**Kick-off: hire-fleet digestion workstation**

A laboratory equipment rental firm wants an enclosed microwave digestion workstation. It doses, mixes, closes and heats acid samples, and returns them unattended. The firm hires to mine sites and environmental laboratories. Units move every few months, and the people who load them change often. We plan 80 a year, at a works cost of at most 24,000 euros.

**Work**
- Three samples heated at once, each on its own programme, to 200 °C and 4.5 MPa, with 5 to 10 mL of acid in each.
- At least 80 vessels on board, of 50 mL or more, in six batches that can be exchanged separately without opening the chamber.
- Handling payload 0.5 kg.
- Four reagents: one 2.5 L bottle (Ø140 x 300), two 500 mL bottles (Ø85 x 190), and one line from outside.

**Place**
- On the bench at most 1.55 m wide and 1.05 m high, all included.
- It passes a 1.0 m doorway with only the screen taken off.
- At most 360 kg, with lifting points.
- In the truck, a strap presses each upper side edge with up to 2 kN.
- Supply 230 V, 16 A, at most 3 kW.
- The site's exhaust hoses are 75 mm inside. The screen needs a VESA 100 pattern.

**Safety and upkeep**
- IEC 61010-1, and microwave leakage below 50 W/m² at 50 mm.
- Nobody can reach moving or heated parts while they are live. Over-pressure must vent without power.
- Nitric and hydrochloric fumes are there every day, and must stay away from the electrics.
- Wearing parts of the dosing are changed from outside with one hand tool.

**Us**
We assemble, weld, machine and cut sheet ourselves. Regular suppliers do castings, mouldings, printed parts, springs, rubber, glass, gears, coating and circuit boards.

The designer's answer:

**What 4.5 MPa does to a small cap**

A vessel of 23 mm bore and 156 mm height holds about 60 mL. Its cap seals on Ø24, so 4.5 MPa on 452 mm² lifts it with 2.04 kN. I design the closure for 2.7 kN, which is 6 MPa. The other load cases are 0.5 kg at full reach, the strap, and the whole machine hung from its lifting points.

**Ninety-six vessels inside one doorway**

Wells at 35 mm pitch, two by eight, make a rack 78 mm wide. Six racks at 95 mm pitch take 570 mm and hold 96 vessels. The three heating stations stand to their left, one behind another. This gives a cabinet 976 wide and 925 high.

Bottles under the racks would add 300 mm and make it 1,225 high, over the limit. They go into a powered drawer behind the chamber, opening to the right. A screen on top fails the same way (925 + 258), so it hangs on an arm at the right.

**Reaching every vessel without rails in the fumes**

A gantry with its drives outside the chamber needs a slot along the whole 685 mm width. A SCARA arm on a lift needs one upright slot, 122 x 413, which pleated covers close. The farthest vessel is 531 mm from the shoulder, and the arm reaches 225 + 225 + 117 = 567 mm.

With estimated link masses, the axes compare as follows:
- **Lift:** 11 kg hangs on it, or 108 N. A 0.64 N·m servo on a 10 mm lead ball screw is rated at 320 N, and has a brake. The stretched arm tilts the carriage with about 28 N·m. Over blocks 67 mm apart that is 210 N a block, which is little for 15 mm blocks rated at some 11 kN.
- **Shoulder:** 0.75 kg·m² brought to 120°/s in 0.25 s needs 6.3 N·m. A 0.3 N·m motor through a 50:1 strain-wave unit gives 10.
- **Elbow:** 0.18 kg·m² brought to 150°/s in 0.25 s needs 1.9 N·m. Two belts, 18:1 in all, give 4.6; the rest holds the forearm against the shoulder's motion.
- **Wrist:** 0.01 kg·m² brought to 180°/s in 0.25 s needs 0.13 N·m, and the other joints' motion adds to it. One 4.5:1 belt gives 0.9.
- **Jaws:** 0.3 N·m on a 5 mm pinion radius, shared by two racks, gives up to 30 N each at the rated torque. Spring pins in the vessel's groove carry the weight.

The cost aim decides the reducers. Only the shoulder, with the longest lever, gets a strain-wave unit. Gravity loads none of the three rotary joints, so they need no brakes.

**A soft vessel in a hard jacket**

PTFE stands the acid but not the pressure. A bare 3 mm wall would see 20 MPa of hoop stress. At Ø60 it would still see 6 MPa, too much for hot PTFE, and the racks would hold a fraction of the vessels.

So the vessel is only a liner. An alumina tube, 40 x 30, surrounds it in the cavity: 4.5 x (20² + 15²) / (20² - 15²) = 16 MPa, where the ceramic bears some 200. A quartz pedestal supports the bottom. The choke that holds the jacket floats on a wave spring and follows the vessel's collar as the PTFE grows.

**A closure that lets go by itself**

Threaded caps would ask the wrist for tightening torque and still need a separate relief. Instead a head comes down on a plain cap and seats it with 500 N. Its 2.3 N·m stepper on a Tr16 x 2 screw gives 1.8 kN at its peak, at 25 % efficiency. The screw locks itself, so it holds pressure without power.

Twelve disc springs in the head are preloaded to about 2.14 kN, so the cap lifts at 2,140 / 452 = 4.7 MPa. Gas leaves through twelve Ø4.5 holes into a tray, on which the fume blower draws.

The screw stands 90 mm from the vessel, so 2.7 kN makes 243 N·m. A long 20 mm guide block, rated at about 350 N·m static, takes it. The stainless deck underneath is 12 mm thick: at the screw's seat, 75 mm of metal a station sees 135 MPa, and 316 yields at about 205.

**Acid, microwaves and hands**

A quartz plate parts each magnetron from its cavity. A conductive O-ring closes the gap round each choke. Supplies, inverters and the main boards stand on one plate in the rear bay, behind a 4 mm wall. Fumes and cooling air leave by separate 75 mm pipes. The fume tray, the deck's cups and the cooling manifold drain to nipples in the plinth, and the pump tray drains into the bottles' tray.

A lock holds the window shut until the arm is parked and every vessel has cooled and vented. The window switch and the drawer's safety edge cut magnetrons and drives. A flap closes each rack opening, and any open flap cuts arm and heads. Each magnetron also needs two switches that prove its head is down.

Three uneven pins under each rack stop a new user from seating it the wrong way round.

**Eighty machines a year**

- **Frame:** sawn 30 x 30 x 4 steel tube and laser-cut plate, welded. The strap puts 2,000 x 724 / 4 = 362 N·m into a top side tube, or about 155 MPa where two tapped holes weaken it. S235 yields at 235.
- **Skins:** laser-cut 1.5 mm sheet, bent where they need flanges, powder-coated. No press tools.
- **Arm and lifts:** mostly milled 6061, with each link's bearing seats bored in one set-up.
- **Cavities and closures:** stainless 316, cut, turned and welded.
- **Vessels and racks:** turned PTFE and milled PP.
- **Window jambs, bezel and small covers:** printed PA12, as moulds would not pay.
- **Flaps:** 480 a year, moulded in ABS with draft. The lower cover and two fascia pieces are moulded too, which is harder to justify at 80.

The six racks and the drawer use the same slide: a 42 mm stepper with its own Tr8 x 8 screw and a 15 mm rail. It gives 50 N. A loaded rack of about 4.2 kg needs 4 N at 1 m/s², and the rest covers drag and the flap.

Motors, guides, magnetrons, inverters, pumps, safety switches, ceramics and display are bought.

**Leads that turn**

One cable with 48 V and the data bus hangs in a loop to the carriage. It runs down the hollow shoulder, then through slip rings in elbow and wrist. Each head has its own loop for the load cell.

**Building and mending it**

Plinth and frame are welded and screwed together. The deck, with its three lifts and cavities, slides in from the left. Chokes, heads, slides, fascia and racks follow from the front. The lift comes in from the rear, on two dowels, with shims under the frame's top, and the arm is hung on it. Gear plate, window, covers, drawer and skins close the machine. The lifting eyes are screwed in through the side skins' top flanges, and the screen goes on last.

Link lids come off with the arm in place. Four screws free the hatch over the dosing pumps' tubes.

**Check against the brief**

- **Bench space:** met. 1,392 wide with the screen, 978 high over the lifting eyes.
- **Doorway:** met. 883 deep with the pipe stubs.
- **Mass:** estimated at 300 to 320 kg, so met on paper; to be weighed.
- **Lifting:** met. Lugs on the plinth, 17 mm out, would see only 1,766 x 17 / 395 = 76 MPa. But they would hang on a 3 mm wall and lie under the skins' edge, so slings would need cranked hooks. Instead four swivelling M12 eyes stand on the top corners, where plain shackles reach them. Each is screwed into a solid 20 mm steel bar, welded into the top side tube over a post, and draws it up against the tube's wall. If two eyes share 360 kg on slings that lean 45°, each sees 180 / cos 45° = 255 kg, and is rated at 500. The slant bends the corner with 1,766 x 56 = 99 N·m, or 43 MPa if the post took it all.
- **Strap:** met, at 155 MPa of 235.
- **Vessels:** met in number and size. 96 of about 60 mL in six racks. The window stays shut, but each rack's flap opens into the chamber: the rental firm must say if that will do. Exchanging one stops the arm and the heads.
- **Three programmes, payload, reagents, hoses, VESA 100, dosing tubes:** met, by three magnetrons with their own boards, the axes' sums above, three bottles and a side port for four pumps, 75 mm stubs, holes 100 apart, and a hatch on one hex key.
- **4.5 MPa and its relief:** to be tested. The head vents without power, but only 0.2 MPa above the working pressure, and disc springs scatter, so each head is set on the bench. An open flap stops the heads, while hot PTFE can grow 4 mm and the plunger lifts only 3. The flaps must cut the magnetrons too, or the relief may be blocked.
- **200 °C with 5 to 10 mL:** to be tested. The cavities' tuning must still be found, and cooling time is unproven.
- **3 kW:** to be measured. Nameplates add up to 3 x 800 + 480 + 336 = 3.2 kW, though not all at once. The controller pauses one magnetron whenever the arm moves, which leaves 2 x 800 + 480 + 336 = 2.4 kW and makes heating a little slower. The most is then drawn with the arm still: 3 x 800 + 336 = 2.7 kW, plus the heads' motors and the supplies' losses. That is the state to measure. Three heads' motors, at 48 V 4 A each, could draw their supply's full 480 W and make it 3.2 kW again, so a magnetron must pause for them too.
- **Leakage, fume sealing, guarding, IEC 61010-1:** to be tested, after two misses are mended. The motors of arm, lanes and mixer stand in the chamber's fumes, the drawer's in those of the bottles, and all need seals at lids and shafts. Racks move within reach past their open flaps, and need a hold-to-run key.
- **Cost:** not costed; a priced parts list must be held against the 24,000 euros before release. The belts, the shared slide, laser-cut sheet and printed covers serve it. The three large mouldings work against it.

Two weak spots remain. The boards' plugs are not specified yet, so 48 V and 24 V could be swapped. Each voltage must get its own keying, and wiring is checked before first power-up. The joint pulleys' dowel holes may sometimes need reaming at assembly.

design.py (build123d, millimetres) builds the pieces and their assembly, and ends with product, the parts list, where each made piece names the folder of its shop programs. Part 1 of 7:

FILE: design.py
from collections import Counter
from functools import cache, wraps
from math import acos, asin, atan2, cos, degrees, dist, hypot, pi, radians, sin, sqrt, tan

from build123d import *


# ---- Cabinet. Its sheets and mouldings share one origin: the front left corner, on the floor.
WIDTH, DEPTH, HEIGHT = 976, 845, 925
SKIN, SKIRT_Z = 1.5, 46.5
FOOT_H, PAD_T, PAD_L, PAD_HOLES = 8, 15, 165, (21, 75)
PLINTH_X, PLINTH_Y, PLINTH_W, PLINTH_H, MIDDLE_FOOT_X = (20, 956), (85, 825), 40, 25, 442
PLINTH_Z = FOOT_H + PAD_T
PLINTH_LINES = (PLINTH_Y[0] + PLINTH_W / 2, PLINTH_Y[1] - PLINTH_W / 2)
PLINTH_WALL, PLINTH_R, PLINTH_SCREWS = 3, 4, (-427, -338, 338, 427)  # the screws go through the rails into the pads
DRAIN_Y = (450, 475, 500)
BASE_Z, BASE_T = PLINTH_Z + PLINTH_H, 6
FLOOR_Z = BASE_Z + BASE_T
TUBE, TUBE_WALL, TUBE_R = 30, 4, 5
LIFTING_BAR, LIFTING_HOLE, LIFTING_EYE_H = 20, 13, 53
TOP_Z = HEIGHT - SKIN
RING_Z = TOP_Z - TUBE
FRAME_Y, BULKHEAD_T = 90, 3
BULKHEAD_Y = FRAME_Y - BULKHEAD_T
POST_X = (SKIN + TUBE / 2, WIDTH - SKIN - TUBE / 2)
POST_Y = (FRAME_Y + TUBE / 2, DEPTH - SKIN - TUBE / 2)
SKIN_SCREW_Z = (64, 380, 880)
SKIN_FLANGE, SKIN_SCREW_X, SKIN_SCREW_Y = 30, 22, (170, 465, 760)
TOP_SCREW_X, CEILING_SCREW_Y = (100, 488, 876), (POST_Y[0], 485)
CEILING_SCREW_X, SHADE_DROP, SHADE_W = (430, 596, 762), 25, 24
LEFT_WALL_X, RIGHT_WALL_X, REAR_WALL_Y, WALL_T, REAR_WALL_T = 258, 942.5, 503, 2, 4
BAY_Y = REAR_WALL_Y + REAR_WALL_T
OPENING_X, HEADER_Z = 233, 867
BAFFLE_X, BAFFLE_Y, BAFFLE_TOP = (259, 372), 491, 885
PARTITION_X = 361.5
COLUMN_W, COLUMN_Y, WAIST_Z = 193, 45, 392
GROOVE_TOP, GROOVE_PITCH, GROOVE_H, GROOVE_DEPTH, GROOVE_LENGTHS = 240, 31, 13, 4, (117, 147, 92, 68, 48, 48)
LEAN, FACE_Y = 4, 8
NECK_Y = 19
FASCIA = [(29, BASE_Z), (2, 352), (NECK_Y, 370), (NECK_Y, WAIST_Z)]
FASCIA_SIDE = [(BULKHEAD_Y, BASE_Z), *FASCIA, (BULKHEAD_Y, WAIST_Z)]
KEY_SLOPE, KEY_RAIL_Z, KEY_RAIL_Y = ((FACE_Y, 357), (NECK_Y, 370)), 337, 55
FINGER_WELL_W, FINGER_WELL_Y = 80, 31
SKIN_EDGE = [(89, SKIRT_Z), (57, WAIST_Z + 1), (80, HEIGHT)]
DRAFT, FASCIA_WALL, INSERT_L, COVER_SCREW_X = 0.6, 3, 8, (70, 172)
COVER_MIDDLE, COVER_SCREW_PITCH, COVER_SCREW_INSET = (COLUMN_W - 0.5) / 2, 110, 50
WHITE_SCREWS = [(COVER_MIDDLE + side * COVER_SCREW_PITCH / 2, z) for side in (-1, 1) for z in (WAIST_Z - 0.5 + COVER_SCREW_INSET, HEIGHT - COVER_SCREW_INSET)]
GREEN_SCREWS = [(x, z) for x in COVER_SCREW_X for z in (75, 360)]
PANEL_SCREWS = [(215, 75), (290, 75), (285, 377), (325, 377)]
PILLAR_SCREWS = [(POST_X[1], z) for z in (100, 377)]
JAMB_SCREW_Z, JAMB_T = (450, 780), 8
LEFT_JAMB_SCREWS = [(COLUMN_W + JAMB_T / 2, z) for z in JAMB_SCREW_Z]
RIGHT_JAMB_SCREWS = [(POST_X[1], z) for z in JAMB_SCREW_Z]
BROW_SCREWS = [(x, 885) for x in (270, 585, 900)]
DOOR_Y, DOOR_Z, DOOR_GAPS, PUMP_WINDOW_Z = (499, 798), (69, 483), (1.5, 3.5), (534, 670)
HATCH_SCREWS, HATCH_POST, HATCH_T = [(y, z) for y in (514, 783) for z in (544, 660)], 50, 3
SWITCH_AT, SWITCH_WELL = (226, 82), (51, 35)
SWITCH_BLADES, BLADE_L, SWITCH_ROOM = (20, 11), 9, ((204, 284), (64, 100))
PORT_PLATE_Y, PORT_PLATE_Z, PORT_STEP, PORT_Y, PORT_Z = (281, 427), (66, 116), (292, 102), (317, 344, 371, 398), 96
CABINET_X, CABINET_TOP, HOOD_X, HOOD_Z, HOOD_PORT = 765, 492, 770, 680, (717, 640)
CHEEK_Y, CHEEK_PORT, LEAD_HOLE, FOAM_T, FOAM_PRESS = 495, (962, 505), 8, 6, 0.3
DRIVE_COVER_X, DRIVE_COVER_Y, DRIVE_COVER_TOP, DRIVE_COVER_FOOT = 505, (645, 740), 158, 18
PUMP_TRAY_X, PUMP_TRAY_Y, PUMP_TRAY_H, PUMP_DRAIN = (919, 967), (512, 792), 10, (928, 674)
DRAWER_FRONT_T, EDGE_W, EDGE_DEPTH = 3, 8, 18
EDGE_LOOP = (780, 300)  # y and lowest z of the loop in which the safety edge's lead hangs behind the bottles

# ---- Window and screen
WINDOW_X, WINDOW_W, WINDOW_DROP, WINDOW_TOP, WINDOW_OPENS = (COLUMN_W + WIDTH) / 2, 765, 508, 10, 72
HINGE_Y, HINGE_Z, PANE_T, STILE, STILE_X, TOP_RAIL, BOTTOM_RAIL = 59.5, 902, 5, 25, 351, 45, 10
LIP, LIP_T = 10, 2
STAY_TOP, STAY_FOOT, STAY_X, STAY_LUG_T = (60, 850), (24, -170), 345, 6
LOCK_X, LOCK_Z, LOCK_W, LOCK_DEPTH, LOCK_SCREW_Z, LOCK_LEAD_Z, LOCK_SLOT_Z = 955, (475, 565), 22, 30, (485, 525), 505, 550
TONGUE_Z, TONGUE_SCREWS = -351, [(-2, z) for z in (-13, 13)]  # on the right stile
SCREEN_W, SCREEN_H, SCREEN_R, GLASS_W, GLASS_H = 408, 258, 12, 373, 222
SCREEN_X, SCREEN_Z, SCREEN_FRONT, BEZEL_T, SCREEN_BACK, VESA = 1186, 703, -58, 14, -26, 100  # VESA 100
SCREEN_TUBE, SCREEN_SCREW_Z, SCREEN_CABLE_Z = 25, [SCREEN_Z + z for z in (-40, -22, 22, 40)], 830
BEZEL_SCREWS = [(x, z) for x in (-195.5, 195.5) for z in (-100, 100)]

# ---- Rack lanes
LANES, LANE_PITCH, LANE_START, LANE_TRAVEL = 6, 95, 362, 350
LANE_END = LANE_START + LANES * LANE_PITCH
LANE_RAIL_X, LANE_RAIL_Y, LANE_BLOCK_Y, LANE_SCREW_X, LANE_SCREW_Z, LANE_MOTOR_Y, LANE_LEAD = -22, 270, 447, 22, 100, 443, 8
RAIL15_L, RAIL_PITCH, BLOCK15_H, BLOCK15_HOLES = 420, 60, 28, 26  # HGR15 rail, HGH15CA block
NEMA17, NEMA23 = 31, 47.14
LANE_SENSOR_Z, LANE_STOP_X = 25.5, -12
SADDLE_Z, CARRIER_Z, CARRIER_T, SADDLE_LUG = FLOOR_Z + BLOCK15_H, 138, 12, (-37, -21)
RACK_Y, RACK_W, RACK_L, RACK_H, RACK_FLOOR, RACK_BEVEL, WELL_PITCH = 211, 76, 288, 76, 8, 2, 35
RACK_PINS, RACK_PIN_D, RACK_PIN_H, WELL_D, WELL_LEAD = (-105, -35, 70), 8, 14, 30, 2  # three uneven pins: a rack that is turned round stands on one of them
VESSEL_D, COLLAR_D, BORE_D, VESSEL_H, COLLAR_H, CAP_H = 29, 31.5, 23, 156, 24, 10
CAP_BEVEL, GROOVE_BEVEL = (2.2, 1.2), 0.7
CAP_VENT_D, CAP_VENT_RING = 3, 24.8
GROOVE, COLLAR_GROOVES, CAP_GROOVE, VESSEL_LEAD = (1.2, 2.5), (12, 6), 5, 2.5  # the grooves' lower flanks lie so far under and over the rim
DRIP_X, DRIP_Y, DRIP_T, DRIP_POST, DRIP_POSTS = (-1, 52), (88, 400), 8, 75, [(45, 150), (45, 384)]
FLAP_AXIS, FLAP_LOW, FLAP_HIGH, FLAP_W, FLAP_T = (40, 59.5), (-9, -12.5), (-30, 276.5), 93.8, 3
FLAP_RIBS, FLAP_MAGNET_Z, FLAP_SWITCH_Y = 56, 271, 24
FRONT_BLOCK_X, FRONT_BLOCK_SCREWS, BRACKET_SCREWS = (-4, 36), [(4, 31), (31, 31)], [(-13, -45), (13, -45)]
SPRING_X, SPRING_Z, SPRING_Y, SPRING_POST_Y, SPRING_FREE, SPRING_WIRE = 42, 88, 46, 133, 70, 1
DRAWER_ORIGIN, SHELF_SCREW_Y = (1004, 690), (-120, -20)
SKIDS, SKID_SCREW_PITCH, SKID_FOOT = [(935, 560), (935, 770)], 56, 9
KEY_BOARD, KEY_BOARD_Y, KEY_BOARD_Z, KEY_BOARD_HOLES = (270, 36), 38, 366, [(x, 12) for x in (-128, -47, 47, 128)]

# ---- Digestion stations. A station's origin is its cavity's axis, on the deck.
STATION_X, STATION_Y, DECK_Z, DECK_T = 307, (209, 320, 431), 322, 12
DECK_X, DECK_Y, DECK_SCREWS = (40, 361), (122, 502), [(70, 136), (190, 136), (330, 136), (70, 491), (170, 491)]
HEAD_SLOT_W, HEAD_SLOT_Z, HEAD_TRAVEL = 64, (384, 807), 361
HEAD_D, HEAD_BOTTOM, HEAD_RING_H, HEAD_SEAM, NECK_TOP, HEAD_TOP, NECK_W = 67, 375, 13, 434, 481, 492, 62
HEAD_ARM_Z, HEAD_ARM_H, HEAD_SCREW_X, HEAD_RAIL_X, HEAD_RAIL_Z, HEAD_CAP_Z = 438, 38, -90, -159, 278, 543
RAIL20_L, BLOCK20_H, BLOCK20_HOLES, HEAD_LEAD = 500, 30, (53, 40), 2  # HGR20 rail, HGW20HC block
HEAD_COLUMN, COLUMN_BOLTS, HEAD_BELLOWS_X, HEAD_PLATE_W, HEAD_NUT_BORE = (40, 60), (22, 38), -58, 74, 28.5
HEAD_SENSOR_X, FLAG_Z, FLAG_T, FLAG_GAP, FLAG_SCREW_Z = (-170, -188), (432, 462), 2, 1, (449, 465)
FUME_TRAY_X, FUME_TRAY_Y, FUME_TRAY_H, FUME_LID_T, FUME_HOLE_D = (264.5, 360), (150, 502.5), 32, 3, 71
FUME_SCREWS, FUME_DRAIN, TRAY_FLOOR, TRAY_WALL, KERB_D = [(STATION_X, y) for y in (159, 264.5, 375.5, 481)], (300, 492), 4, 2.5, 68
BAFFLE_FOOT = DECK_Z + FUME_TRAY_H + FUME_LID_T + 0.5  # the fume tray opens into the baffle from below
CAVITY_D, CAVITY_WALL, CAVITY_FLOOR, CAVITY_TOP, CAVITY_BOLTS, COOL_PORT_X, FLOOR_T = 100, 3, -216, -18, 86, 31, 5
JACKET_D, JACKET_BORE, JACKET_L, APERTURE_W, TUNER_X, GUIDE_WINDOW_X = 40, 30, 175, 70, -135, (-56.5, -55)
VALVE_T, VALVE_SPIGOT, VALVE_SCREWS, MANIFOLD = 10, 25, [(6, -28), (6, 28)], (40, 30, 2.5)
GUIDE_W, GUIDE_H, GUIDE_T, GUIDE_END, MAGNETRON_X, FAN_X = 86.4, 43, 2, -222, -200, -262  # WR340
MAGNETRON_HOLES, FAN_HOLES, BARREL_BOLTS, DECK_EARTH_AT = (95, 35), 71.5, 32, (120, 486)
FK12_HOLES, NUT_BOLTS, STOOL_H, PLATE_T = 31.1, 38, 56, 12  # FK12 support unit
BUFFER_H, HEAD_BUFFER_H, HEAD_BUFFER, LIFT_BUFFERS = 40, 50, (-134, 20), ([(-57, 113), (57, 113)], [(-57, 102), (57, 102)])

# ---- Arm
ARM_X, SHOULDER_Y, LINK, LINK_W, LID_T, LID_BEVEL = 515, 452, 225, 96, 3, 1
ARM_SLOT_W, ARM_SLOT_Z, LIFT_RANGE, LIFT_LEAD = 122, (418, 831), (-260, 20), 10
SHOULDER_Z, SHOULDER_H, UPPER_Z, UPPER_H, FORE_Z, FORE_H, HAND_Z = 738, 64, 665, 70, 618, 46, 585.5
ELBOW_POSE, WRIST_POSE = 90, -90
SHOULDER_TAIL, LIFT_SCREW_Y, LIFT_BLOCK_Y, LIFT_RAIL_X, LIFT_RAIL_Z, LIFT_BLOCK_PITCH = 70, 89, 108, 70, 655, 67
LIFT_COLUMN_Y, LIFT_COLUMN, LIFT_SHELF_Z, LIFT_BELLOWS_Y = LIFT_BLOCK_Y + BLOCK15_H, (180, 20), 406, 61
LIFT_SHIM, LIFT_BOLTS, LIFT_TIE = 3, (-50, 0, 50), [(-80, 72), (80, 72)]  # peeled shims take up the welded frame's error
LIFT_CAP_Z = RING_Z - LIFT_SHIM - PLATE_T
LIFT_FOOT_SCREWS, LIFT_DOWELS = [(x, y) for x in (-45, 45) for y in (112, 180)], [(-72, 180), (72, 180)]
LIFT_DOWEL_SLOT = (8, 6.04)  # the first dowel locates the foot; the second, in a slot along their line, only keeps it from turning
TAIL_SCREWS, TAIL_CABLE = [(x, z) for x in (-36, 36) for z in (10, 32)], (61, 56)
REDUCER_BOLTS, OUTPUT_BOLTS, HUB_BOLTS, END_PLATE_BOLTS, SHOULDER_RATIO = 72, 30, 48, 68, 50
LINK_WALL, UPPER_SHELF, FORE_SHELF, UPPER_BEARINGS, FORE_BEARINGS = 8, 39, 22, (4, 28), (4, 11)
ELBOW_MOTOR_X, COUNTERSHAFT_X, MOTOR_PLATE_HOLES, MOTOR_BOLTS = 64.6, 125.2, (44, 71), 25
RETAINER_BOLTS, SHAFT_BOLTS, FLANGE_BOLTS = 46, 18.5, 44
FAST_PULLEYS, SLOW_PULLEYS = (18 * 2 / pi, 72 * 2 / pi), (16 * 3 / pi, 72 * 3 / pi)  # GT2 and GT3 pitch circles
LID_LINE = LINK_W / 2 - 4.5
LID_SCREWS = [(LINK + LID_LINE, 0), *[(x, y) for x in (60, 165) for y in (-LID_LINE, LID_LINE)]]
COLLAR_SCREWS = [(-LID_LINE * cos(radians(45)), side * LID_LINE * sin(radians(45))) for side in (-1, 1)]
ELBOW_SWING, ELBOW_OVERRUN, STOP_PIN, SLIP_RING_L, SHAFT_FLAT = 320, 2, (4, 16), 20, 0.5
SHOULDER_LID_SCREWS = [(0, -LID_LINE), *[(x, 45) for x in (-LID_LINE, LID_LINE)]]
HAND_X, HAND_W, HAND_H, HAND_NOSE, HAND_PLATE_T, HAND_MOUTH = (-35, 79), 68, 33, 99, 4, 56
WRIST_PLUG = (LINK + 10, -39)
HAND_SCREWS, GRIP_MOTOR_X, GRIP_MOTOR_HOLES = [(x, y) for x in (-25, 55) for y in (-29.5, 29.5)], 65, 17
KEEPER_SCREWS, HAND_DOWELS = [(y, z) for y in (-24, 0, 24) for z in (-13.5, 13.5)], [(15, -29.5), (15, 29.5)]
GRIP_MODULE, GRIP_TEETH, JAW_X, JAW_STROKE, FINGER_X, FINGER_Y, FINGER_T, FINGER_SCREW_Z = 0.5, 20, 73, 10.5, 87, 22.5, 8, 2.5
FINGER_DOWEL_Z, FINGER_REACH, CRADLE = 6, 16, (11, 2, 5)  # the V's width, depth and root radius
FINGER_PIN = (4, 6.5, 2, 1.2)  # a spring plunger: its body's diameter and length, its pin's diameter and stroke
TOOL_X, TOOL_Z = 117, -64.5

SERVICE_Y, SERVICE_SCREWS, MIXER_AT, CAP_REST_AT, DRIP_AT = 378, [(x, 298) for x in (400, 570, 740, 910)], (790, 440), (720, 440), (850, 476)
MIXER_Z, MIXER_THROW, MIXER_SCREWS = 184, 2, [(-27, 32), (27, 32)]
CUP_DEPTH, FITTING_DROP, TEE_DROP, TUBE_STOP, FITTING_HOLE = 30, 8, 20, 10, 13
NOZZLE_Z, NOZZLE_SCREW_X, NOZZLE_PITCH = 550, (-14, 14), 8
PUMP_X, PUMP_Y, PUMP_Z, PUMP_HOLES, PUMP_PLATE_T = 918, (545, 613, 681, 749), 600, 66, 4
BLOWERS, BLOWER_HOLES, BLOWER_L, DUCT_D, DUCT_OUT = [(STATION_X + COOL_PORT_X, 102), (315, 600)], 74, 100, 75, 40
GEAR_Y, GEAR_X, GEAR_T = 747, (40, 750), 2
GEAR_SCREWS = ([(x, 775) for x in (60, 740)], [(x, POST_Y[1]) for x in CEILING_SCREW_X[:2]])
INVERTERS, INVERTER = [(150, z) for z in (190, 310, 430)], (165, 105, 60)
SUPPLIES, SUPPLY = [(580, z) for z in (270, 410)], (215, 115, 30)
DIN_AT, DIN_L, DIN_DEVICES, INLET_AT = (535, 130), 270, (-99, -57, 17, 90), (715, 130)
CAVITY_BOARDS, CAVITY_BOARD = [(150, z) for z in (565, 670, 775)], (120, 84)
MOTION_BOARD_AT, MOTION_BOARD, RACK_BOARD_AT, RACK_BOARD = (580, 560), (200, 90), (560, 730), (250, 130)
BOARD_T, BOARD_INSET, BOARD_LIFT = 1.6, 5, 8
INNER_POSTS = {RACK_BOARD: [(x, y) for x in (-75.25, -32.25, 32.25, 75.25) for y in (-35, 60)], MOTION_BOARD: [(8.25, y) for y in (-25, 9)]}
GEAR_PORTS = [(275, z) for z in (190, 310, 430, 520, 690, 775)] + [(718, 320)] + [(410, z) for z in (270, 560, 730)] + [(718, 560), (718, 730)]
GEAR_PORT_D, EARTH_AT, BONDING_AT, FRAME_EARTH_AT, TAB_L = 50, (INLET_AT[0], 190), (INLET_AT[0], 230), (740, 812), 14
EARTH_TABS = [(SKIN, 700, 270), (WIDTH - SKIN, 717, 800), (700, 690, TOP_Z), (680, DEPTH - SKIN, 270)]  # left, right, top and rear skin
LIGHT_AT, LIGHT_L, CAMERA_AT, ROOF_CABLE_X = (600, 140), 600, (760, 190), 395
CEILING_PORTS = [(ROOF_CABLE_X, LIGHT_AT[1]), CAMERA_AT]

# ---- Threads, and ways
PITCH = {2.5: 0.45, 3: 0.5, 4: 0.7, 5: 0.8, 6: 1, 8: 1.25, 12: 1.75}
CLEAR = {2.5: 2.9, 3: 3.4, 4: 4.5, 5: 5.5, 6: 6.6, 8: 9}
CLINCH_HOLE = {3: 4.2, 4: 5.4, 6: 8.7}
LEFT, RIGHT, FRONT, BACK, DOWN, UP = (-1, 0, 0), (1, 0, 0), (0, -1, 0), (0, 1, 0), (0, 0, -1), (0, 0, 1)
LEAD_IN = 0.5
BEARING_GRIP, SHAFT_GRIP = 0.01, 0.005  # M7 seats on the diameter, k5 shafts on the radius
CUT, KEEP = Mode.SUBTRACT, Mode.INTERSECT
ORIGIN = (0, 0, 0)


# ======== Patterns and features

def about(size, middle=0):
    return (middle - size / 2, middle + size / 2)


def square(w, h=None, at=(0, 0)):
    return [(u, v) for u in about(w, at[0]) for v in about(h or w, at[1])]


def ring(d, count, start=0, at=(0, 0)):
    return [(at[0] + d / 2 * cos(a), at[1] + d / 2 * sin(a)) for a in (radians(start + 360 * k / count) for k in range(count))]


def row(pitch, count, middle=0):
    return [middle + pitch * (k - (count - 1) / 2) for k in range(count)]


def on_x(x, points):
    return [(x, y, z) for y, z in points]


def on_y(y, points):
    return [(x, y, z) for x, z in points]


def on_z(z, points):
    return [(x, y, z) for x, y in points]


def corners(u, v, r=0):
    return [(u[0], v[0], r), (u[1], v[0], r), (u[1], v[1], r), (u[0], v[1], r)]


def outline(plane, points):
    """A closed sketch through (u, v) or (u, v, corner radius)."""
    with BuildSketch(plane) as sketch:
        Polygon(*[p[:2] for p in points], align=None)
        for r in {p[2] for p in points if len(p) > 2 and p[2]}:
            fillet([v for v in sketch.vertices() if any(p[2:] == (r,) and dist((v.X, v.Y), p[:2]) < 1e-6 for p in points)], r)
    return sketch.sketch


def prism(axis, span, points, mode=Mode.ADD):
    """Extrudes an outline along X (y, z), Y (x, z) or Z (x, y)."""
    plane, way = {"X": (Plane.YZ.offset(span[0]), RIGHT), "Y": (Plane.XZ.offset(-span[0]), BACK), "Z": (Plane.XY.offset(span[0]), UP)}[axis]
    extrude(outline(plane, points), amount=span[1] - span[0], dir=way, mode=mode)


def block(x, y, z, mode=Mode.ADD):
    with Locations((min(x), min(y), min(z))):
        Box(abs(x[1] - x[0]), abs(y[1] - y[0]), abs(z[1] - z[0]), align=Align.MIN, mode=mode)


def oblong(x, w, z, mode=Mode.ADD):
    """Extrudes a round-ended link between two centres on the x axis."""
    with BuildSketch(Plane.XY.offset(z[0])) as sketch:
        with Locations((sum(x) / 2, 0)):
            SlotCenterToCenter(x[1] - x[0], w)
    extrude(sketch.sketch, amount=z[1] - z[0], mode=mode)


def turned(profile, mode=Mode.ADD):
    """Revolves (radius, z) about the z axis."""
    revolve(outline(Plane.XZ, profile), Axis.Z, mode=mode)


def folded(axis, span, line, t):
    """A bent section: line is the sheet's face, the metal lies to its left, and bends are square with an inside radius of t."""
    sides = [(Vector(b) - Vector(a)).normalized() for a, b in zip(line, line[1:])]
    lefts = [Vector(-s.Y, s.X) * t for s in sides]
    face, back = [line[0]], [tuple(Vector(line[0]) + lefts[0])[:2]]
    for k, p in enumerate(line[1:-1]):
        outer, inner = (2 * t, t) if sides[k].cross(sides[k + 1]).Z > 0 else (t, 2 * t)
        face.append((*p, outer))
        back.append((*tuple(Vector(p) + lefts[k] + lefts[k + 1])[:2], inner))
    prism(axis, span, [*face, line[-1], tuple(Vector(line[-1]) + lefts[-1])[:2], *back[::-1]])


def box_tube(axis, span, u, v, wall=TUBE_WALL, r=TUBE_R):
    prism(axis, span, corners(u, v, r))
    prism(axis, span, corners((u[0] + wall, u[1] - wall), (v[0] + wall, v[1] - wall), r - wall), CUT)


def rods(points, way, d, length, mode=Mode.ADD):
    with Locations(*[Plane(p, z_dir=way) for p in points]):
        Cylinder(d / 2, length, align=(Align.CENTER, Align.CENTER, Align.MIN), mode=mode)


def holes(points, way, d, depth):
    rods(points, way, d, depth, CUT)


def disc(d, z, mode=Mode.ADD, at=(0, 0)):
    rods([(*at, z[0])], UP, d, z[1] - z[0], mode)


def blind_taps(points, way, d, depth):
    """A thread, and its core hole three pitches deeper."""
    holes(points, way, d, depth)
    holes(points, way, round(d - PITCH[d], 1), depth + 3 * PITCH[d])


def sunk(points, way, d, depth):
    """Clearance holes with the countersink of ISO 10642."""
    holes(points, way, CLEAR[d], depth)
    with Locations(*[Plane(p, z_dir=way) for p in points]):
        Cone(1.12 * d, d / 2, 0.62 * d, align=(Align.CENTER, Align.CENTER, Align.MIN), mode=CUT)


def bored(points, way, d, depth, head, head_depth):
    """Clearance holes with a counterbore."""
    holes(points, way, CLEAR[d], depth)
    holes(points, way, head, head_depth)


def lead_ins(points, way, d, size=LEAD_IN, angle=45):
    """Chamfers the mouths of holes, at an angle to their axes."""
    with Locations(*[Plane(p, z_dir=way) for p in points]):
        Cone(d / 2 + size, d / 2, size / tan(radians(angle)), align=(Align.CENTER, Align.CENTER, Align.MIN), mode=CUT)


def bevel(builder, size, end=-1):
    """Chamfers the rim of the top face, or with end=0 of the bottom one."""
    chamfer(builder.faces().sort_by(Axis.Z)[end].outer_wire().edges(), size)


def slots(plane, points, length, width, depth, turn=0):
    with BuildSketch(plane) as sketch:
        with Locations(*points):
            SlotOverall(length, width, rotation=turn)
    extrude(sketch.sketch, amount=depth, both=True, mode=CUT)


def drafted(y, x, z, mode=Mode.ADD, turn=DRAFT):
    """A block that narrows by the mould's draft on its way from y[0] to y[1]."""
    less = abs(y[1] - y[0]) * tan(radians(turn))
    ends = [outline(Plane.XZ.offset(-level), corners((x[0] + inset, x[1] - inset), (z[0] + inset, z[1] - inset))) for level, inset in zip(y, (0, less))]
    loft(ends, ruled=True, mode=mode)


def bosses(points, front):
    """Cored posts behind a moulding, with seats for M6 inserts; front(z) is the y of its wall's inside."""
    slope, from_mouth = tan(radians(DRAFT)), (Align.CENTER, Align.CENTER, Align.MIN)
    for x, z in points:
        length = BULKHEAD_Y - front(z)
        with Locations(Plane((x, BULKHEAD_Y, z), z_dir=FRONT)):
            Cone(6, 6 + (length + 1) * slope, length + 1, align=from_mouth)
            Cone(3.45, 3.45 - length * slope, length, align=from_mouth, mode=CUT)
    holes(on_y(BULKHEAD_Y, points), FRONT, 7, INSERT_L)


def face_y(z):
    return FACE_Y + (z - WAIST_Z) * tan(radians(LEAN))


def between(a, b, z):
    """The y at height z on the line through (y, z) points a and b."""
    return a[0] + (b[0] - a[0]) * (z - a[1]) / (b[1] - a[1])


def piece(make):
    """Builds a piece once, and labels it with its name."""
    @cache
    @wraps(make)
    def labelled():
        part = make()
        part.label = make.__name__[5:].replace("_", " ").capitalize()
        return part
    return labelled


# ======== Plinth and frame

def plinth_tube(length):
    box_tube("X", about(length), about(PLINTH_W), (0, PLINTH_H), PLINTH_WALL, PLINTH_R)
    prism("Z", (0, PLINTH_H), [(-length / 2, -PLINTH_W / 2), (length / 2, -PLINTH_W / 2), (length / 2 - PLINTH_W, PLINTH_W / 2), (PLINTH_W - length / 2, PLINTH_W / 2)], KEEP)


@piece
def make_plinth_rail():
    with BuildPart() as rail:
        plinth_tube(PLINTH_X[1] - PLINTH_X[0])
        holes([(x, 0, PLINTH_H) for x in PLINTH_SCREWS], DOWN, CLEAR[6], PLINTH_H)
    return rail.part


@piece
def make_plinth_side():
    with BuildPart() as side:
        plinth_tube(PLINTH_Y[1] - PLINTH_Y[0])
    return side.part


@piece
def make_plinth_drain_side():
    drains = [(y - sum(PLINTH_Y) / 2, PLINTH_H / 2) for y in DRAIN_Y]
    with BuildPart() as side:
        plinth_tube(PLINTH_Y[1] - PLINTH_Y[0])
        holes(on_y(-PLINTH_W / 2, drains), BACK, 6, PLINTH_WALL)
        holes(on_y(PLINTH_W / 2, drains), FRONT, CLEAR[6], PLINTH_WALL)
    return side.part


@piece
def make_plinth_cross_tube():
    with BuildPart() as tube:
        box_tube("Y", about(PLINTH_LINES[1] - PLINTH_LINES[0] - PLINTH_W), about(PLINTH_W), (0, PLINTH_H), PLINTH_WALL, PLINTH_R)
        holes([(-PLINTH_W / 2, y - sum(PLINTH_Y) / 2, PLINTH_H / 2) for y in DRAIN_Y[::2]], RIGHT, 10, PLINTH_W)  # for the drains of manifold and fume tray
    return tube.part


@piece
def make_corner_pad():
    with BuildPart() as pad:
        block((0, PAD_L), about(PLINTH_W), (0, PAD_T))
        holes([(x, 0, 0) for x in PAD_HOLES], UP, 12, PAD_T)
        holes([(WIDTH / 2 + x - PLINTH_X[0], 0, 0) for x in PLINTH_SCREWS[:2]], UP, 6, PAD_T)
    return pad.part


@piece
def make_middle_pad():
    with BuildPart() as pad:
        block(about(PLINTH_W), about(PLINTH_W - 6, 3), (0, PAD_T))
        holes([ORIGIN], UP, 12, PAD_T)
    return pad.part


@piece
def make_lifting_block():
    """It lies in the end of a top side tube, and its eye draws it up against the tube's wall."""
    with BuildPart() as solid:
        block(about(LIFTING_BAR), about(LIFTING_BAR + 6), (-LIFTING_BAR, 0))
        holes([ORIGIN], DOWN, 12, LIFTING_BAR)
    return solid.part


@piece
def make_lifting_eye():
    with BuildPart() as eye:
        turned([(0, -20), (5, -20), (6, -19), (6, 0), (15, 0), (15, 8), (0, 8)])
        rods([(-6, 0, LIFTING_EYE_H - 24)], RIGHT, 48, 12)
        holes([(-6, 0, LIFTING_EYE_H - 24)], RIGHT, 30, 12)
    return eye.part


@piece
def make_foot():
    with BuildPart() as foot:
        turned([(0, 0), (18, 0, 2), (20, FOOT_H), (6, FOOT_H), (6, PLINTH_Z - 1), (0, PLINTH_Z - 1)])
    return foot.part


@piece
def make_drain_nipple():
    with BuildPart() as nipple:
        turned([(1.6, -46), (2.25, -46), (2.25, -5), (3, -5), (3, 0), (6.5, 0), (6.5, 7), (4.5, 7), (4.5, 11), (6, 11), (6, 19), (1.6, 19)])
    return nipple.part


LANE_FRAMES = [Pos(x, 0, 0) for x in row(LANE_PITCH, LANES, (LANE_START + LANE_END) / 2)]
DRAWER_FRAME = Pos(*DRAWER_ORIGIN, 0) * Rot(0, 0, 90)
SLIDE_FRAMES = [*LANE_FRAMES, DRAWER_FRAME]
RAIL15_HOLES = row(RAIL_PITCH, RAIL15_L // RAIL_PITCH)
RAIL20_HOLES = row(RAIL_PITCH, RAIL20_L // RAIL_PITCH)
PLINTH_HOLES = [(WIDTH / 2 + x, y) for y in PLINTH_LINES for x in PLINTH_SCREWS]
DRAIN_HOLES = [(DRIP_AT[0], 488), (STATION_X + COOL_PORT_X, DRAIN_Y[0]), FUME_DRAIN]
SKID_SCREWS = [(x, y) for middle, y in SKIDS for x in about(SKID_SCREW_PITCH, middle)]
DRIVE_COVER_SCREWS = [(DRIVE_COVER_X - 10, y) for y in about(55, sum(DRIVE_COVER_Y) / 2)]


def spots(frames, points):
    return [tuple((frame * Pos(*p)).position) for frame in frames for p in points]


@piece
def make_base_plate():
    lane_holes = [(LANE_RAIL_X, LANE_RAIL_Y + y) for y in RAIL15_HOLES] + [(x, FLAP_AXIS[0] + y) for x, y in FRONT_BLOCK_SCREWS]
    lane_holes += [(LANE_SCREW_X + x, LANE_MOTOR_Y + y) for x, y in BRACKET_SCREWS]
    x0, x1, rear, tongue = 2 * SKIN, WIDTH - 2 * SKIN, DEPTH - 2 * SKIN, FLAP_AXIS[0] + 14
    with BuildPart() as plate:
        prism("Z", (BASE_Z, FLOOR_Z), [(x0, BULKHEAD_Y), (LANE_START + 2, BULKHEAD_Y), (LANE_START + 2, tongue), (LANE_END - 2, tongue), (LANE_END - 2, BULKHEAD_Y), (x1, BULKHEAD_Y), (x1, rear), (x0, rear)])
        sunk(on_z(FLOOR_Z, PLINTH_HOLES), DOWN, 6, BASE_T)
        holes(spots(SLIDE_FRAMES, on_z(BASE_Z, lane_holes)) + on_z(BASE_Z, [*GEAR_SCREWS[0], FRAME_EARTH_AT]), UP, 4, BASE_T)
        holes(spots(LANE_FRAMES, [(SPRING_X, SPRING_POST_Y, BASE_Z)]), UP, 5, BASE_T)
        holes([(ARM_X + x, SHOULDER_Y + y, BASE_Z) for x, y in LIFT_FOOT_SCREWS], UP, 6, BASE_T)
        holes([(ARM_X + x, SHOULDER_Y + y, BASE_Z) for x, y in LIFT_DOWELS], UP, 5.98, BASE_T)
        holes(spots(LANE_FRAMES, on_z(BASE_Z, DRIP_POSTS)) + on_z(BASE_Z, SKID_SCREWS + DRIVE_COVER_SCREWS), UP, 4, BASE_T)
        holes(on_z(BASE_Z, DRAIN_HOLES), UP, 14, BASE_T)
    return plate.part


@piece
def make_post():
    heights = [(0, z - FLOOR_Z) for z in SKIN_SCREW_Z]
    with BuildPart() as post:
        box_tube("Z", (0, RING_Z - FLOOR_Z), about(TUBE), about(TUBE))
        holes(on_x(TUBE / 2, heights), LEFT, 4, TUBE_WALL)
        holes(on_y(TUBE / 2, heights), FRONT, 4, TUBE_WALL)
    return post.part


@piece
def make_screen_post():
    pillar, jamb_ = ([(0, z - FLOOR_Z) for _, z in screws] for screws in (PILLAR_SCREWS, RIGHT_JAMB_SCREWS))
    with BuildPart() as post:
        box_tube("Z", (0, RING_Z - FLOOR_Z), about(TUBE), about(TUBE))
        holes(on_y(-TUBE / 2, pillar), BACK, CLEAR[6], TUBE_WALL)
        holes(on_y(-TUBE / 2, jamb_), BACK, 4.2, TUBE_WALL)
        holes(on_y(TUBE / 2, pillar + jamb_), FRONT, 13, TUBE_WALL)
        holes([(LOCK_X - POST_X[1], -TUBE / 2, z - FLOOR_Z) for z in LOCK_SCREW_Z], BACK, 4, TUBE_WALL)
        holes([(LOCK_X - POST_X[1], -TUBE / 2, LOCK_LEAD_Z - FLOOR_Z)], BACK, LEAD_HOLE + 0.5, TUBE_WALL)
        holes([(0, TUBE / 2, SCREEN_CABLE_Z - FLOOR_Z)], FRONT, 16, TUBE_WALL)
        holes([(TUBE / 2, 0, z - FLOOR_Z) for z in SCREEN_SCREW_Z], LEFT, 4, TUBE_WALL)
        holes([(TUBE / 2, 0, SCREEN_Z - FLOOR_Z)], LEFT, 16, TUBE_WALL)
    return post.part


INNER_X = (SKIN + TUBE, WIDTH - SKIN - TUBE)
CROSS_Y = about(2 * TUBE, BAY_Y)


@piece
def make_top_rail():
    with BuildPart() as rail:
        box_tube("X", INNER_X, about(TUBE), (0, TUBE))
        holes([(x, 0, TUBE) for x in TOP_SCREW_X], DOWN, 4, TUBE_WALL)
        holes([(x, 0, 0) for x in CEILING_SCREW_X], UP, 4, TUBE_WALL)
    return rail.part


@piece
def make_top_side():
    with BuildPart() as rail:
        box_tube("Y", (FRAME_Y, DEPTH - SKIN), about(TUBE), (0, TUBE))
        holes([(x, y, TUBE) for x in about(2 * (SKIN_SCREW_X - POST_X[0])) for y in SKIN_SCREW_Y], DOWN, 4, TUBE_WALL)
        holes([(0, y, TUBE) for y in POST_Y], DOWN, LIFTING_HOLE, TUBE_WALL)
    return rail.part


@piece
def make_top_cross_tube():
    with BuildPart() as tube:
        box_tube("X", INNER_X, CROSS_Y, (RING_Z, TOP_Z))
        holes([(x, CEILING_SCREW_Y[1], RING_Z) for x in CEILING_SCREW_X], UP, 4, TUBE_WALL)
        holes([(ARM_X + x, SHOULDER_Y + y, RING_Z) for x, y in LIFT_TIE], UP, 4, TUBE_WALL)
        holes([(ROOF_CABLE_X, CROSS_Y[0], RING_Z + TUBE / 2)], BACK, 16, 2 * TUBE)
    return tube.part


@piece
def make_wall_tube():
    with BuildPart() as tube:
        box_tube("Y", (FRAME_Y + TUBE, CROSS_Y[0]), about(TUBE, LEFT_WALL_X - 8), (RING_Z, TOP_Z))
    return tube.part


@piece
def make_front_bearer():
    top = DECK_Z - DECK_T
    with BuildPart() as tube:
        box_tube("X", (INNER_X[0], DECK_X[1]), (FRAME_Y, FRAME_Y + 2 * TUBE), (top - TUBE, top))
        holes(on_z(top, DECK_SCREWS[:3]), DOWN, 4, TUBE_WALL)
    return tube.part


@piece
def make_rear_bearer():
    leg, t = 20, 4
    with BuildPart() as angle:
        prism("X", (INNER_X[0], 185), [(0, 0), (leg, 0), (leg, t), (t, t), (t, leg), (0, leg)])
        holes([(x, REAR_WALL_Y - y, 0) for x, y in DECK_SCREWS[3:]], UP, 4, t)
    return angle.part


KEY_CABLE_HOLE = (250, 200)


@piece
def make_front_bulkhead():
    x0, x1 = SKIN, WIDTH - SKIN
    with BuildPart() as sheet:
        prism("Y", (BULKHEAD_Y, FRAME_Y), [(x0, FLOOR_Z), (LANE_START, FLOOR_Z), (LANE_START, WAIST_Z), (OPENING_X, WAIST_Z, 3), (OPENING_X, HEADER_Z, 3), (RIGHT_WALL_X, HEADER_Z, 3),
                                          (RIGHT_WALL_X, FLOOR_Z), (x1, FLOOR_Z), (x1, TOP_Z, TUBE_R), (x0, TOP_Z, TUBE_R)])
        holes(on_y(BULKHEAD_Y, WHITE_SCREWS + GREEN_SCREWS + PANEL_SCREWS + PILLAR_SCREWS), BACK, CLEAR[6], BULKHEAD_T)
        holes(on_y(BULKHEAD_Y, LEFT_JAMB_SCREWS + RIGHT_JAMB_SCREWS), BACK, 4.2, BULKHEAD_T)
        holes(on_y(BULKHEAD_Y, BROW_SCREWS), BACK, 3, BULKHEAD_T)
        holes([(LOCK_X, BULKHEAD_Y, z) for z in LOCK_SCREW_Z], BACK, CLEAR[4], BULKHEAD_T)
        holes([(LOCK_X, BULKHEAD_Y, LOCK_LEAD_Z)], BACK, LEAD_HOLE + 0.5, BULKHEAD_T)
        holes(on_y(BULKHEAD_Y, [KEY_CABLE_HOLE]), BACK, 24, BULKHEAD_T)
    return sheet.part


LANE_PORT, REAGENT_PORT = ((630, 720), (140, 190)), (DRIP_AT[0], 590)
BAY_PORTS = [((50, 240), (66, 270)), ((60, 230), (560, 800))]
LANE_CABLES, MIXER_CABLE = [[(640 + 12 * k + 6 * n, 162 + 3.6 * k + n) for n in range(2)] for k in range(LANES)], (713, 170)
MANIFOLD_TOP = DECK_Z + CAVITY_FLOOR - FLOOR_T - VALVE_T

@piece
def make_rear_wall():
    with BuildPart() as wall:
        block((4, RIGHT_WALL_X + WALL_T), (REAR_WALL_Y, BAY_Y), (FLOOR_Z, RING_Z))
        prism("Y", (REAR_WALL_Y, BAY_Y), corners(about(ARM_SLOT_W, ARM_X), ARM_SLOT_Z, 4), CUT)
        for x, z in [*BAY_PORTS, LANE_PORT]:
            prism("Y", (REAR_WALL_Y, BAY_Y), corners(x, z, 10), CUT)
        tapped = SERVICE_SCREWS + [p for at in BLOWERS for p in square(BLOWER_HOLES, at=at)]
        tapped += [(MIXER_AT[0] + x, MIXER_Z + z) for x, z in MIXER_SCREWS] + [(DRIP_AT[0] + x, NOZZLE_Z) for x in NOZZLE_SCREW_X]
        holes(on_y(REAR_WALL_Y, tapped), BACK, 4, REAR_WALL_T)
        slots(Plane.XZ.offset(-REAR_WALL_Y), [(BLOWERS[0][0], MANIFOLD_TOP - 13)], 30, 20, REAR_WALL_T)
        slots(Plane.XZ.offset(-REAR_WALL_Y), [(890, z) for z in row(12, 3, 250)], 80, 5, REAR_WALL_T)  # the chamber's suction airs the reagent cabinet
        holes(on_y(REAR_WALL_Y, BLOWERS[1:]), BACK, 70, REAR_WALL_T)
        holes(on_y(REAR_WALL_Y, [REAGENT_PORT]), BACK, 20, REAR_WALL_T)
    return wall.part


@piece
def make_cable_seal():
    (x0, x1), (z0, z1) = LANE_PORT
    with BuildPart() as seal:
        prism("Y", (BAY_Y, BAY_Y + 10), corners((x0 - 10, x1 + 10), (z0 - 10, z1 + 10), 5))
        holes(on_y(BAY_Y, [*sum(LANE_CABLES, []), MIXER_CABLE]), BACK, 3.8, 10)
    return seal.part


@piece
def make_partition():
    """It shuts the rack space off from the magnetrons; its seams to the decks are sealed."""
    with BuildPart() as wall:
        block((PARTITION_X, PARTITION_X + WALL_T), (FRAME_Y, REAR_WALL_Y), (FLOOR_Z, DECK_Z))
    return wall.part


@piece
def make_left_wall():
    low, crease = DECK_Z + 1, FRAME_Y + 1
    with BuildPart() as wall:
        with BuildPart(mode=Mode.PRIVATE) as section:
            folded("Z", (-50, 650), [(COLUMN_W + 10, 0), (LEFT_WALL_X, 0), (LEFT_WALL_X, 450)], WALL_T)
        add(Pos(0, crease, low) * Rot(-LEAN, 0, 0) * section.part)
        block((0, WIDTH), (0, REAR_WALL_Y), (low, RING_Z), KEEP)
        for y in STATION_Y:
            prism("X", (LEFT_WALL_X - WALL_T, LEFT_WALL_X), corners(about(HEAD_SLOT_W, y), HEAD_SLOT_Z, 2), CUT)
    return wall.part


@piece
def make_wall_seal():
    with BuildPart() as strip:
        block((LEFT_WALL_X, LEFT_WALL_X + 6), DECK_Y, (DECK_Z, DECK_Z + 6))
    return strip.part


@piece
def make_right_wall():
    with BuildPart() as wall:
        block((RIGHT_WALL_X, RIGHT_WALL_X + WALL_T), (FRAME_Y, REAR_WALL_Y), (FLOOR_Z, RING_Z))
        prism("X", (RIGHT_WALL_X, RIGHT_WALL_X + WALL_T), corners(*SWITCH_ROOM, 5.5), CUT)
    return wall.part


@piece
def make_switch_box():
    """It closes the room for the power switch's blades off from the chamber."""
    (y0, y1), (z0, z1) = SWITCH_ROOM
    with BuildPart() as box:
        prism("X", (RIGHT_WALL_X - 14, RIGHT_WALL_X), corners((y0 - 5, y1 + 5), (z0 - 5, z1 + 5), 8))
        prism("X", (RIGHT_WALL_X - 11, RIGHT_WALL_X), corners(*SWITCH_ROOM, 5.5), CUT)
    return box.part


@piece
def make_fume_baffle():
    with BuildPart() as baffle:
        folded("Z", (BAFFLE_FOOT, BAFFLE_TOP), [(BAFFLE_X[0], REAR_WALL_Y), (BAFFLE_X[0], BAFFLE_Y), (BAFFLE_X[1], BAFFLE_Y), (BAFFLE_X[1], REAR_WALL_Y)], SKIN)
    return baffle.part


BOTTLE_PORT = (800, 660)
HOOD_TOP, DRIVE_WAY = HOOD_Z + WALL_T, (DRIVE_COVER_Y[0] + WALL_T, DRIVE_COVER_Y[1] - WALL_T)
DRIVE_LEADS = [(DRAWER_ORIGIN[1] + LANE_SCREW_X, LANE_SCREW_Z + z) for z in (0, LANE_SENSOR_Z)]


@piece
def make_reagent_cabinet():
    with BuildPart() as cabinet:
        folded("Y", (BAY_Y, DEPTH - 2 * SKIN), [(WIDTH - SKIN - 1, CABINET_TOP), (CABINET_X, CABINET_TOP), (CABINET_X, FLOOR_Z)], WALL_T)
        block((INNER_X[1], WIDTH), (POST_Y[1] - TUBE / 2, DEPTH), (CABINET_TOP - WALL_T, CABINET_TOP), CUT)
        block((CABINET_X, CABINET_X + WALL_T), DRIVE_WAY, (FLOOR_Z, DRIVE_COVER_TOP - WALL_T), CUT)
        holes([(*BOTTLE_PORT, CABINET_TOP)], DOWN, 30, WALL_T)
        holes([(*PUMP_DRAIN, CABINET_TOP)], DOWN, FITTING_HOLE, WALL_T)
    return cabinet.part


@piece
def make_drive_cover():
    """With its sides it is a tunnel over the drawer's drive. Bedded in silicone, it shuts the cabinet off from the electrical bay."""
    foot = FLOOR_Z + WALL_T
    with BuildPart() as cover:
        folded("Y", DRIVE_WAY, [(CABINET_X, DRIVE_COVER_TOP), (DRIVE_COVER_X, DRIVE_COVER_TOP), (DRIVE_COVER_X, foot), (DRIVE_COVER_X - DRIVE_COVER_FOOT, foot)], WALL_T)
        holes(on_x(DRIVE_COVER_X, DRIVE_LEADS), RIGHT, LEAD_HOLE, WALL_T)
        holes(on_z(FLOOR_Z, DRIVE_COVER_SCREWS), UP, CLEAR[4], WALL_T)
    return cover.part


@piece
def make_drive_cover_side():
    with BuildPart() as side:
        prism("Y", about(WALL_T), [(DRIVE_COVER_X - WALL_T, FLOOR_Z), (CABINET_X, FLOOR_Z), (CABINET_X, DRIVE_COVER_TOP), (DRIVE_COVER_X - WALL_T, DRIVE_COVER_TOP, 2 * WALL_T)])
    return side.part


@piece
def make_cabinet_cheek():
    """It shuts cabinet and pump hood off from the gap behind the right skin."""
    with BuildPart() as cheek:
        folded("X", (RIGHT_WALL_X + WALL_T, WIDTH - 2 * SKIN), [(BAY_Y, HOOD_TOP), (CHEEK_Y, HOOD_TOP), (CHEEK_Y, FLOOR_Z)], WALL_T)
        holes(on_y(CHEEK_Y, [CHEEK_PORT]), BACK, LEAD_HOLE, WALL_T)
    return cheek.part


@piece
def make_rear_foam():
    """It seals cabinet and pump hood to the rear skin; drawn squeezed."""
    end, wall, hood, bend = INNER_X[1], CABINET_X - FOAM_T, HOOD_X - FOAM_T, 2 * WALL_T
    with BuildPart() as strip:
        prism("Y", (DEPTH - SKIN - 8, DEPTH - SKIN + FOAM_PRESS), [(wall, FLOOR_Z), (CABINET_X, FLOOR_Z), (CABINET_X, CABINET_TOP, bend), (HOOD_X, CABINET_TOP), (HOOD_X, HOOD_TOP, bend), (end, HOOD_TOP),
                                                                   (end, HOOD_TOP + FOAM_T), (hood, HOOD_TOP + FOAM_T), (hood, CABINET_TOP + FOAM_T), (wall, CABINET_TOP + FOAM_T)])
    return strip.part


@piece
def make_side_foam():
    """It seals cheek and pump hood to the right skin; drawn squeezed."""
    end, front = POST_Y[1] - TUBE / 2, CHEEK_Y - FOAM_T
    with BuildPart() as strip:
        prism("X", (WIDTH - SKIN - 6, WIDTH - SKIN + FOAM_PRESS), [(front, FLOOR_Z), (CHEEK_Y, FLOOR_Z), (CHEEK_Y, HOOD_TOP, 2 * WALL_T), (end, HOOD_TOP), (end, HOOD_TOP + FOAM_T), (front, HOOD_TOP + FOAM_T)])
    return strip.part


@piece
def make_pump_tray():
    """It catches what a split pump tube loses, and drains into the drawer's spill tray."""
    with BuildPart() as tray:
        prism("Z", (0, PUMP_TRAY_H), corners(PUMP_TRAY_X, PUMP_TRAY_Y, 3))
        prism("Z", (TRAY_FLOOR, PUMP_TRAY_H), corners(*[(low + TRAY_WALL, high - TRAY_WALL) for low, high in (PUMP_TRAY_X, PUMP_TRAY_Y)], 5.5), CUT)
        holes(on_z(0, [PUMP_DRAIN]), UP, 6, TRAY_FLOOR)
    return tray.part


@piece
def make_pump_hood():
    """It keeps the pumps and their hoses out of the electrical bay."""
    with BuildPart() as hood:
        folded("Y", (BAY_Y, DEPTH - 2 * SKIN), [(WIDTH - SKIN - 1, HOOD_TOP), (HOOD_X, HOOD_TOP), (HOOD_X, CABINET_TOP)], WALL_T)
        block((INNER_X[1], WIDTH), (POST_Y[1] - TUBE / 2, DEPTH), (HOOD_Z, HOOD_TOP), CUT)
        holes(on_x(HOOD_X, [HOOD_PORT]), RIGHT, 30, WALL_T)
    return hood.part


@piece
def make_pump_plate():
    with BuildPart() as plate:
        prism("X", (PUMP_X - PUMP_PLATE_T, PUMP_X), corners((BAY_Y, 795), (CABINET_TOP, HOOD_Z)))
        for y in PUMP_Y:
            prism("X", (PUMP_X - PUMP_PLATE_T, PUMP_X), corners(about(44, y), about(44, PUMP_Z), 2), CUT)
        holes([(PUMP_X, y, z) for y in PUMP_Y for z in about(PUMP_HOLES, PUMP_Z)] + on_x(PUMP_X, HATCH_SCREWS), LEFT, 4, PUMP_PLATE_T)
        slots(Plane.YZ.offset(PUMP_X), [(sum(PUMP_Y) / 4, PUMP_Z - 70)], 250, 24, PUMP_PLATE_T)
    return plate.part


@piece
def make_hinge_lug():
    reach = BULKHEAD_Y - HINGE_Y
    with BuildPart() as lug:
        prism("X", about(5), [(-8, -8, 7.5), (4, -8), (reach, -22), (reach, 8), (-8, 8, 7.5)])
        holes([(-2.5, 0, 0)], RIGHT, 8.4, 5)
    return lug.part


@piece
def make_stay_lug():
    reach, low = BULKHEAD_Y - STAY_TOP[0], HEADER_Z - STAY_TOP[1]
    with BuildPart() as lug:
        prism("X", about(STAY_LUG_T), [(-8, -8, 7.5), (reach, -8, 7.5), (reach, low + 38), (reach - 9, low + 38), (reach - 9, 8, 3), (-8, 8, 7.5)])
        holes([(-STAY_LUG_T / 2, 0, 0)], RIGHT, 5, STAY_LUG_T)
    return lug.part


# ======== Skins

def side_skin(outer, inward, front):
    line = [(outer + inward * 15, SKIRT_Z), (outer, SKIRT_Z), (outer, HEIGHT), (outer + inward * SKIN_FLANGE, HEIGHT)]
    folded("Y", (front, DEPTH), line[::-inward], SKIN)
    holes([(outer + inward * SKIN_SCREW_X, y, HEIGHT) for y in SKIN_SCREW_Y], DOWN, CLEAR[4], SKIN)
    holes([(outer + inward * POST_X[0], y, HEIGHT) for y in POST_Y], DOWN, LIFTING_HOLE, SKIN)
    holes([(outer, POST_Y[1], z) for z in SKIN_SCREW_Z], (inward, 0, 0), CLEAR[4], SKIN)


PORT_RECESS = [*corners(PORT_PLATE_Y, PORT_PLATE_Z, 3)[:3], (PORT_STEP[0], PORT_PLATE_Z[1], 3), (PORT_PLATE_Y[0], PORT_STEP[1], 3)]


@piece
def make_right_skin():
    low, kink, high = SKIN_EDGE
    sheet = (WIDTH - SKIN, WIDTH)
    with BuildPart() as skin:
        side_skin(WIDTH, -1, kink[0])
        prism("X", (0, WIDTH), [(0, SKIRT_Z), low, (low[0], SKIRT_Z + 4), kink, (high[0], HEIGHT - 4), high, (0, HEIGHT)], CUT)
        prism("X", sheet, corners(DOOR_Y, DOOR_Z, 2), CUT)
        prism("X", sheet, corners(DOOR_Y, PUMP_WINDOW_Z, 3), CUT)
        prism("X", sheet, corners(about(SWITCH_WELL[0], SWITCH_AT[0]), about(SWITCH_WELL[1], SWITCH_AT[1]), 3), CUT)
        prism("X", sheet, PORT_RECESS, CUT)
        holes([(WIDTH, POST_Y[0], SCREEN_Z)], LEFT, 16, SKIN)
        holes([(WIDTH, POST_Y[0], z) for z in SCREEN_SCREW_Z], LEFT, CLEAR[4], SKIN)
    return skin.part


@piece
def make_left_skin():
    with BuildPart() as skin:
        side_skin(0, 1, BULKHEAD_Y + 0.5)
        holes([(0, POST_Y[0], z) for z in SKIN_SCREW_Z], RIGHT, CLEAR[4], SKIN)
        slots(Plane.YZ, [(y, z) for y in STATION_Y for z in row(12, 7, 195)], 80, 5, SKIN)  # magnetron air
    return skin.part


BROW_FLANGE = (245, 924)


@piece
def make_top_skin():
    x0, x1, front, ear = SKIN_FLANGE + 0.5, WIDTH - SKIN_FLANGE - 0.5, BULKHEAD_Y + 0.5, SKIN_EDGE[2][0]
    left, right = BROW_FLANGE[0] - 0.5, BROW_FLANGE[1] + 0.5
    with BuildPart() as skin:
        prism("Z", (TOP_Z, HEIGHT), [(x0, front), (COLUMN_W + JAMB_T + 0.5, front), (COLUMN_W + JAMB_T + 0.5, ear), (left, ear), (left, front), (right, front), (right, ear), (x1, ear), (x1, DEPTH), (x0, DEPTH)])
        holes([(x, y, HEIGHT) for x in TOP_SCREW_X for y in POST_Y], DOWN, CLEAR[4], SKIN)
    return skin.part


REAR_SCREWS = [(x, z) for x in POST_X for z in SKIN_SCREW_Z]
REAR_VENTS, CABINET_FAN_AT = [(150, 160), (150, 740), (580, 300), (580, 740)], (150, 310)
INLET_SCREWS = [(x, INLET_AT[1]) for x in about(42, INLET_AT[0])]
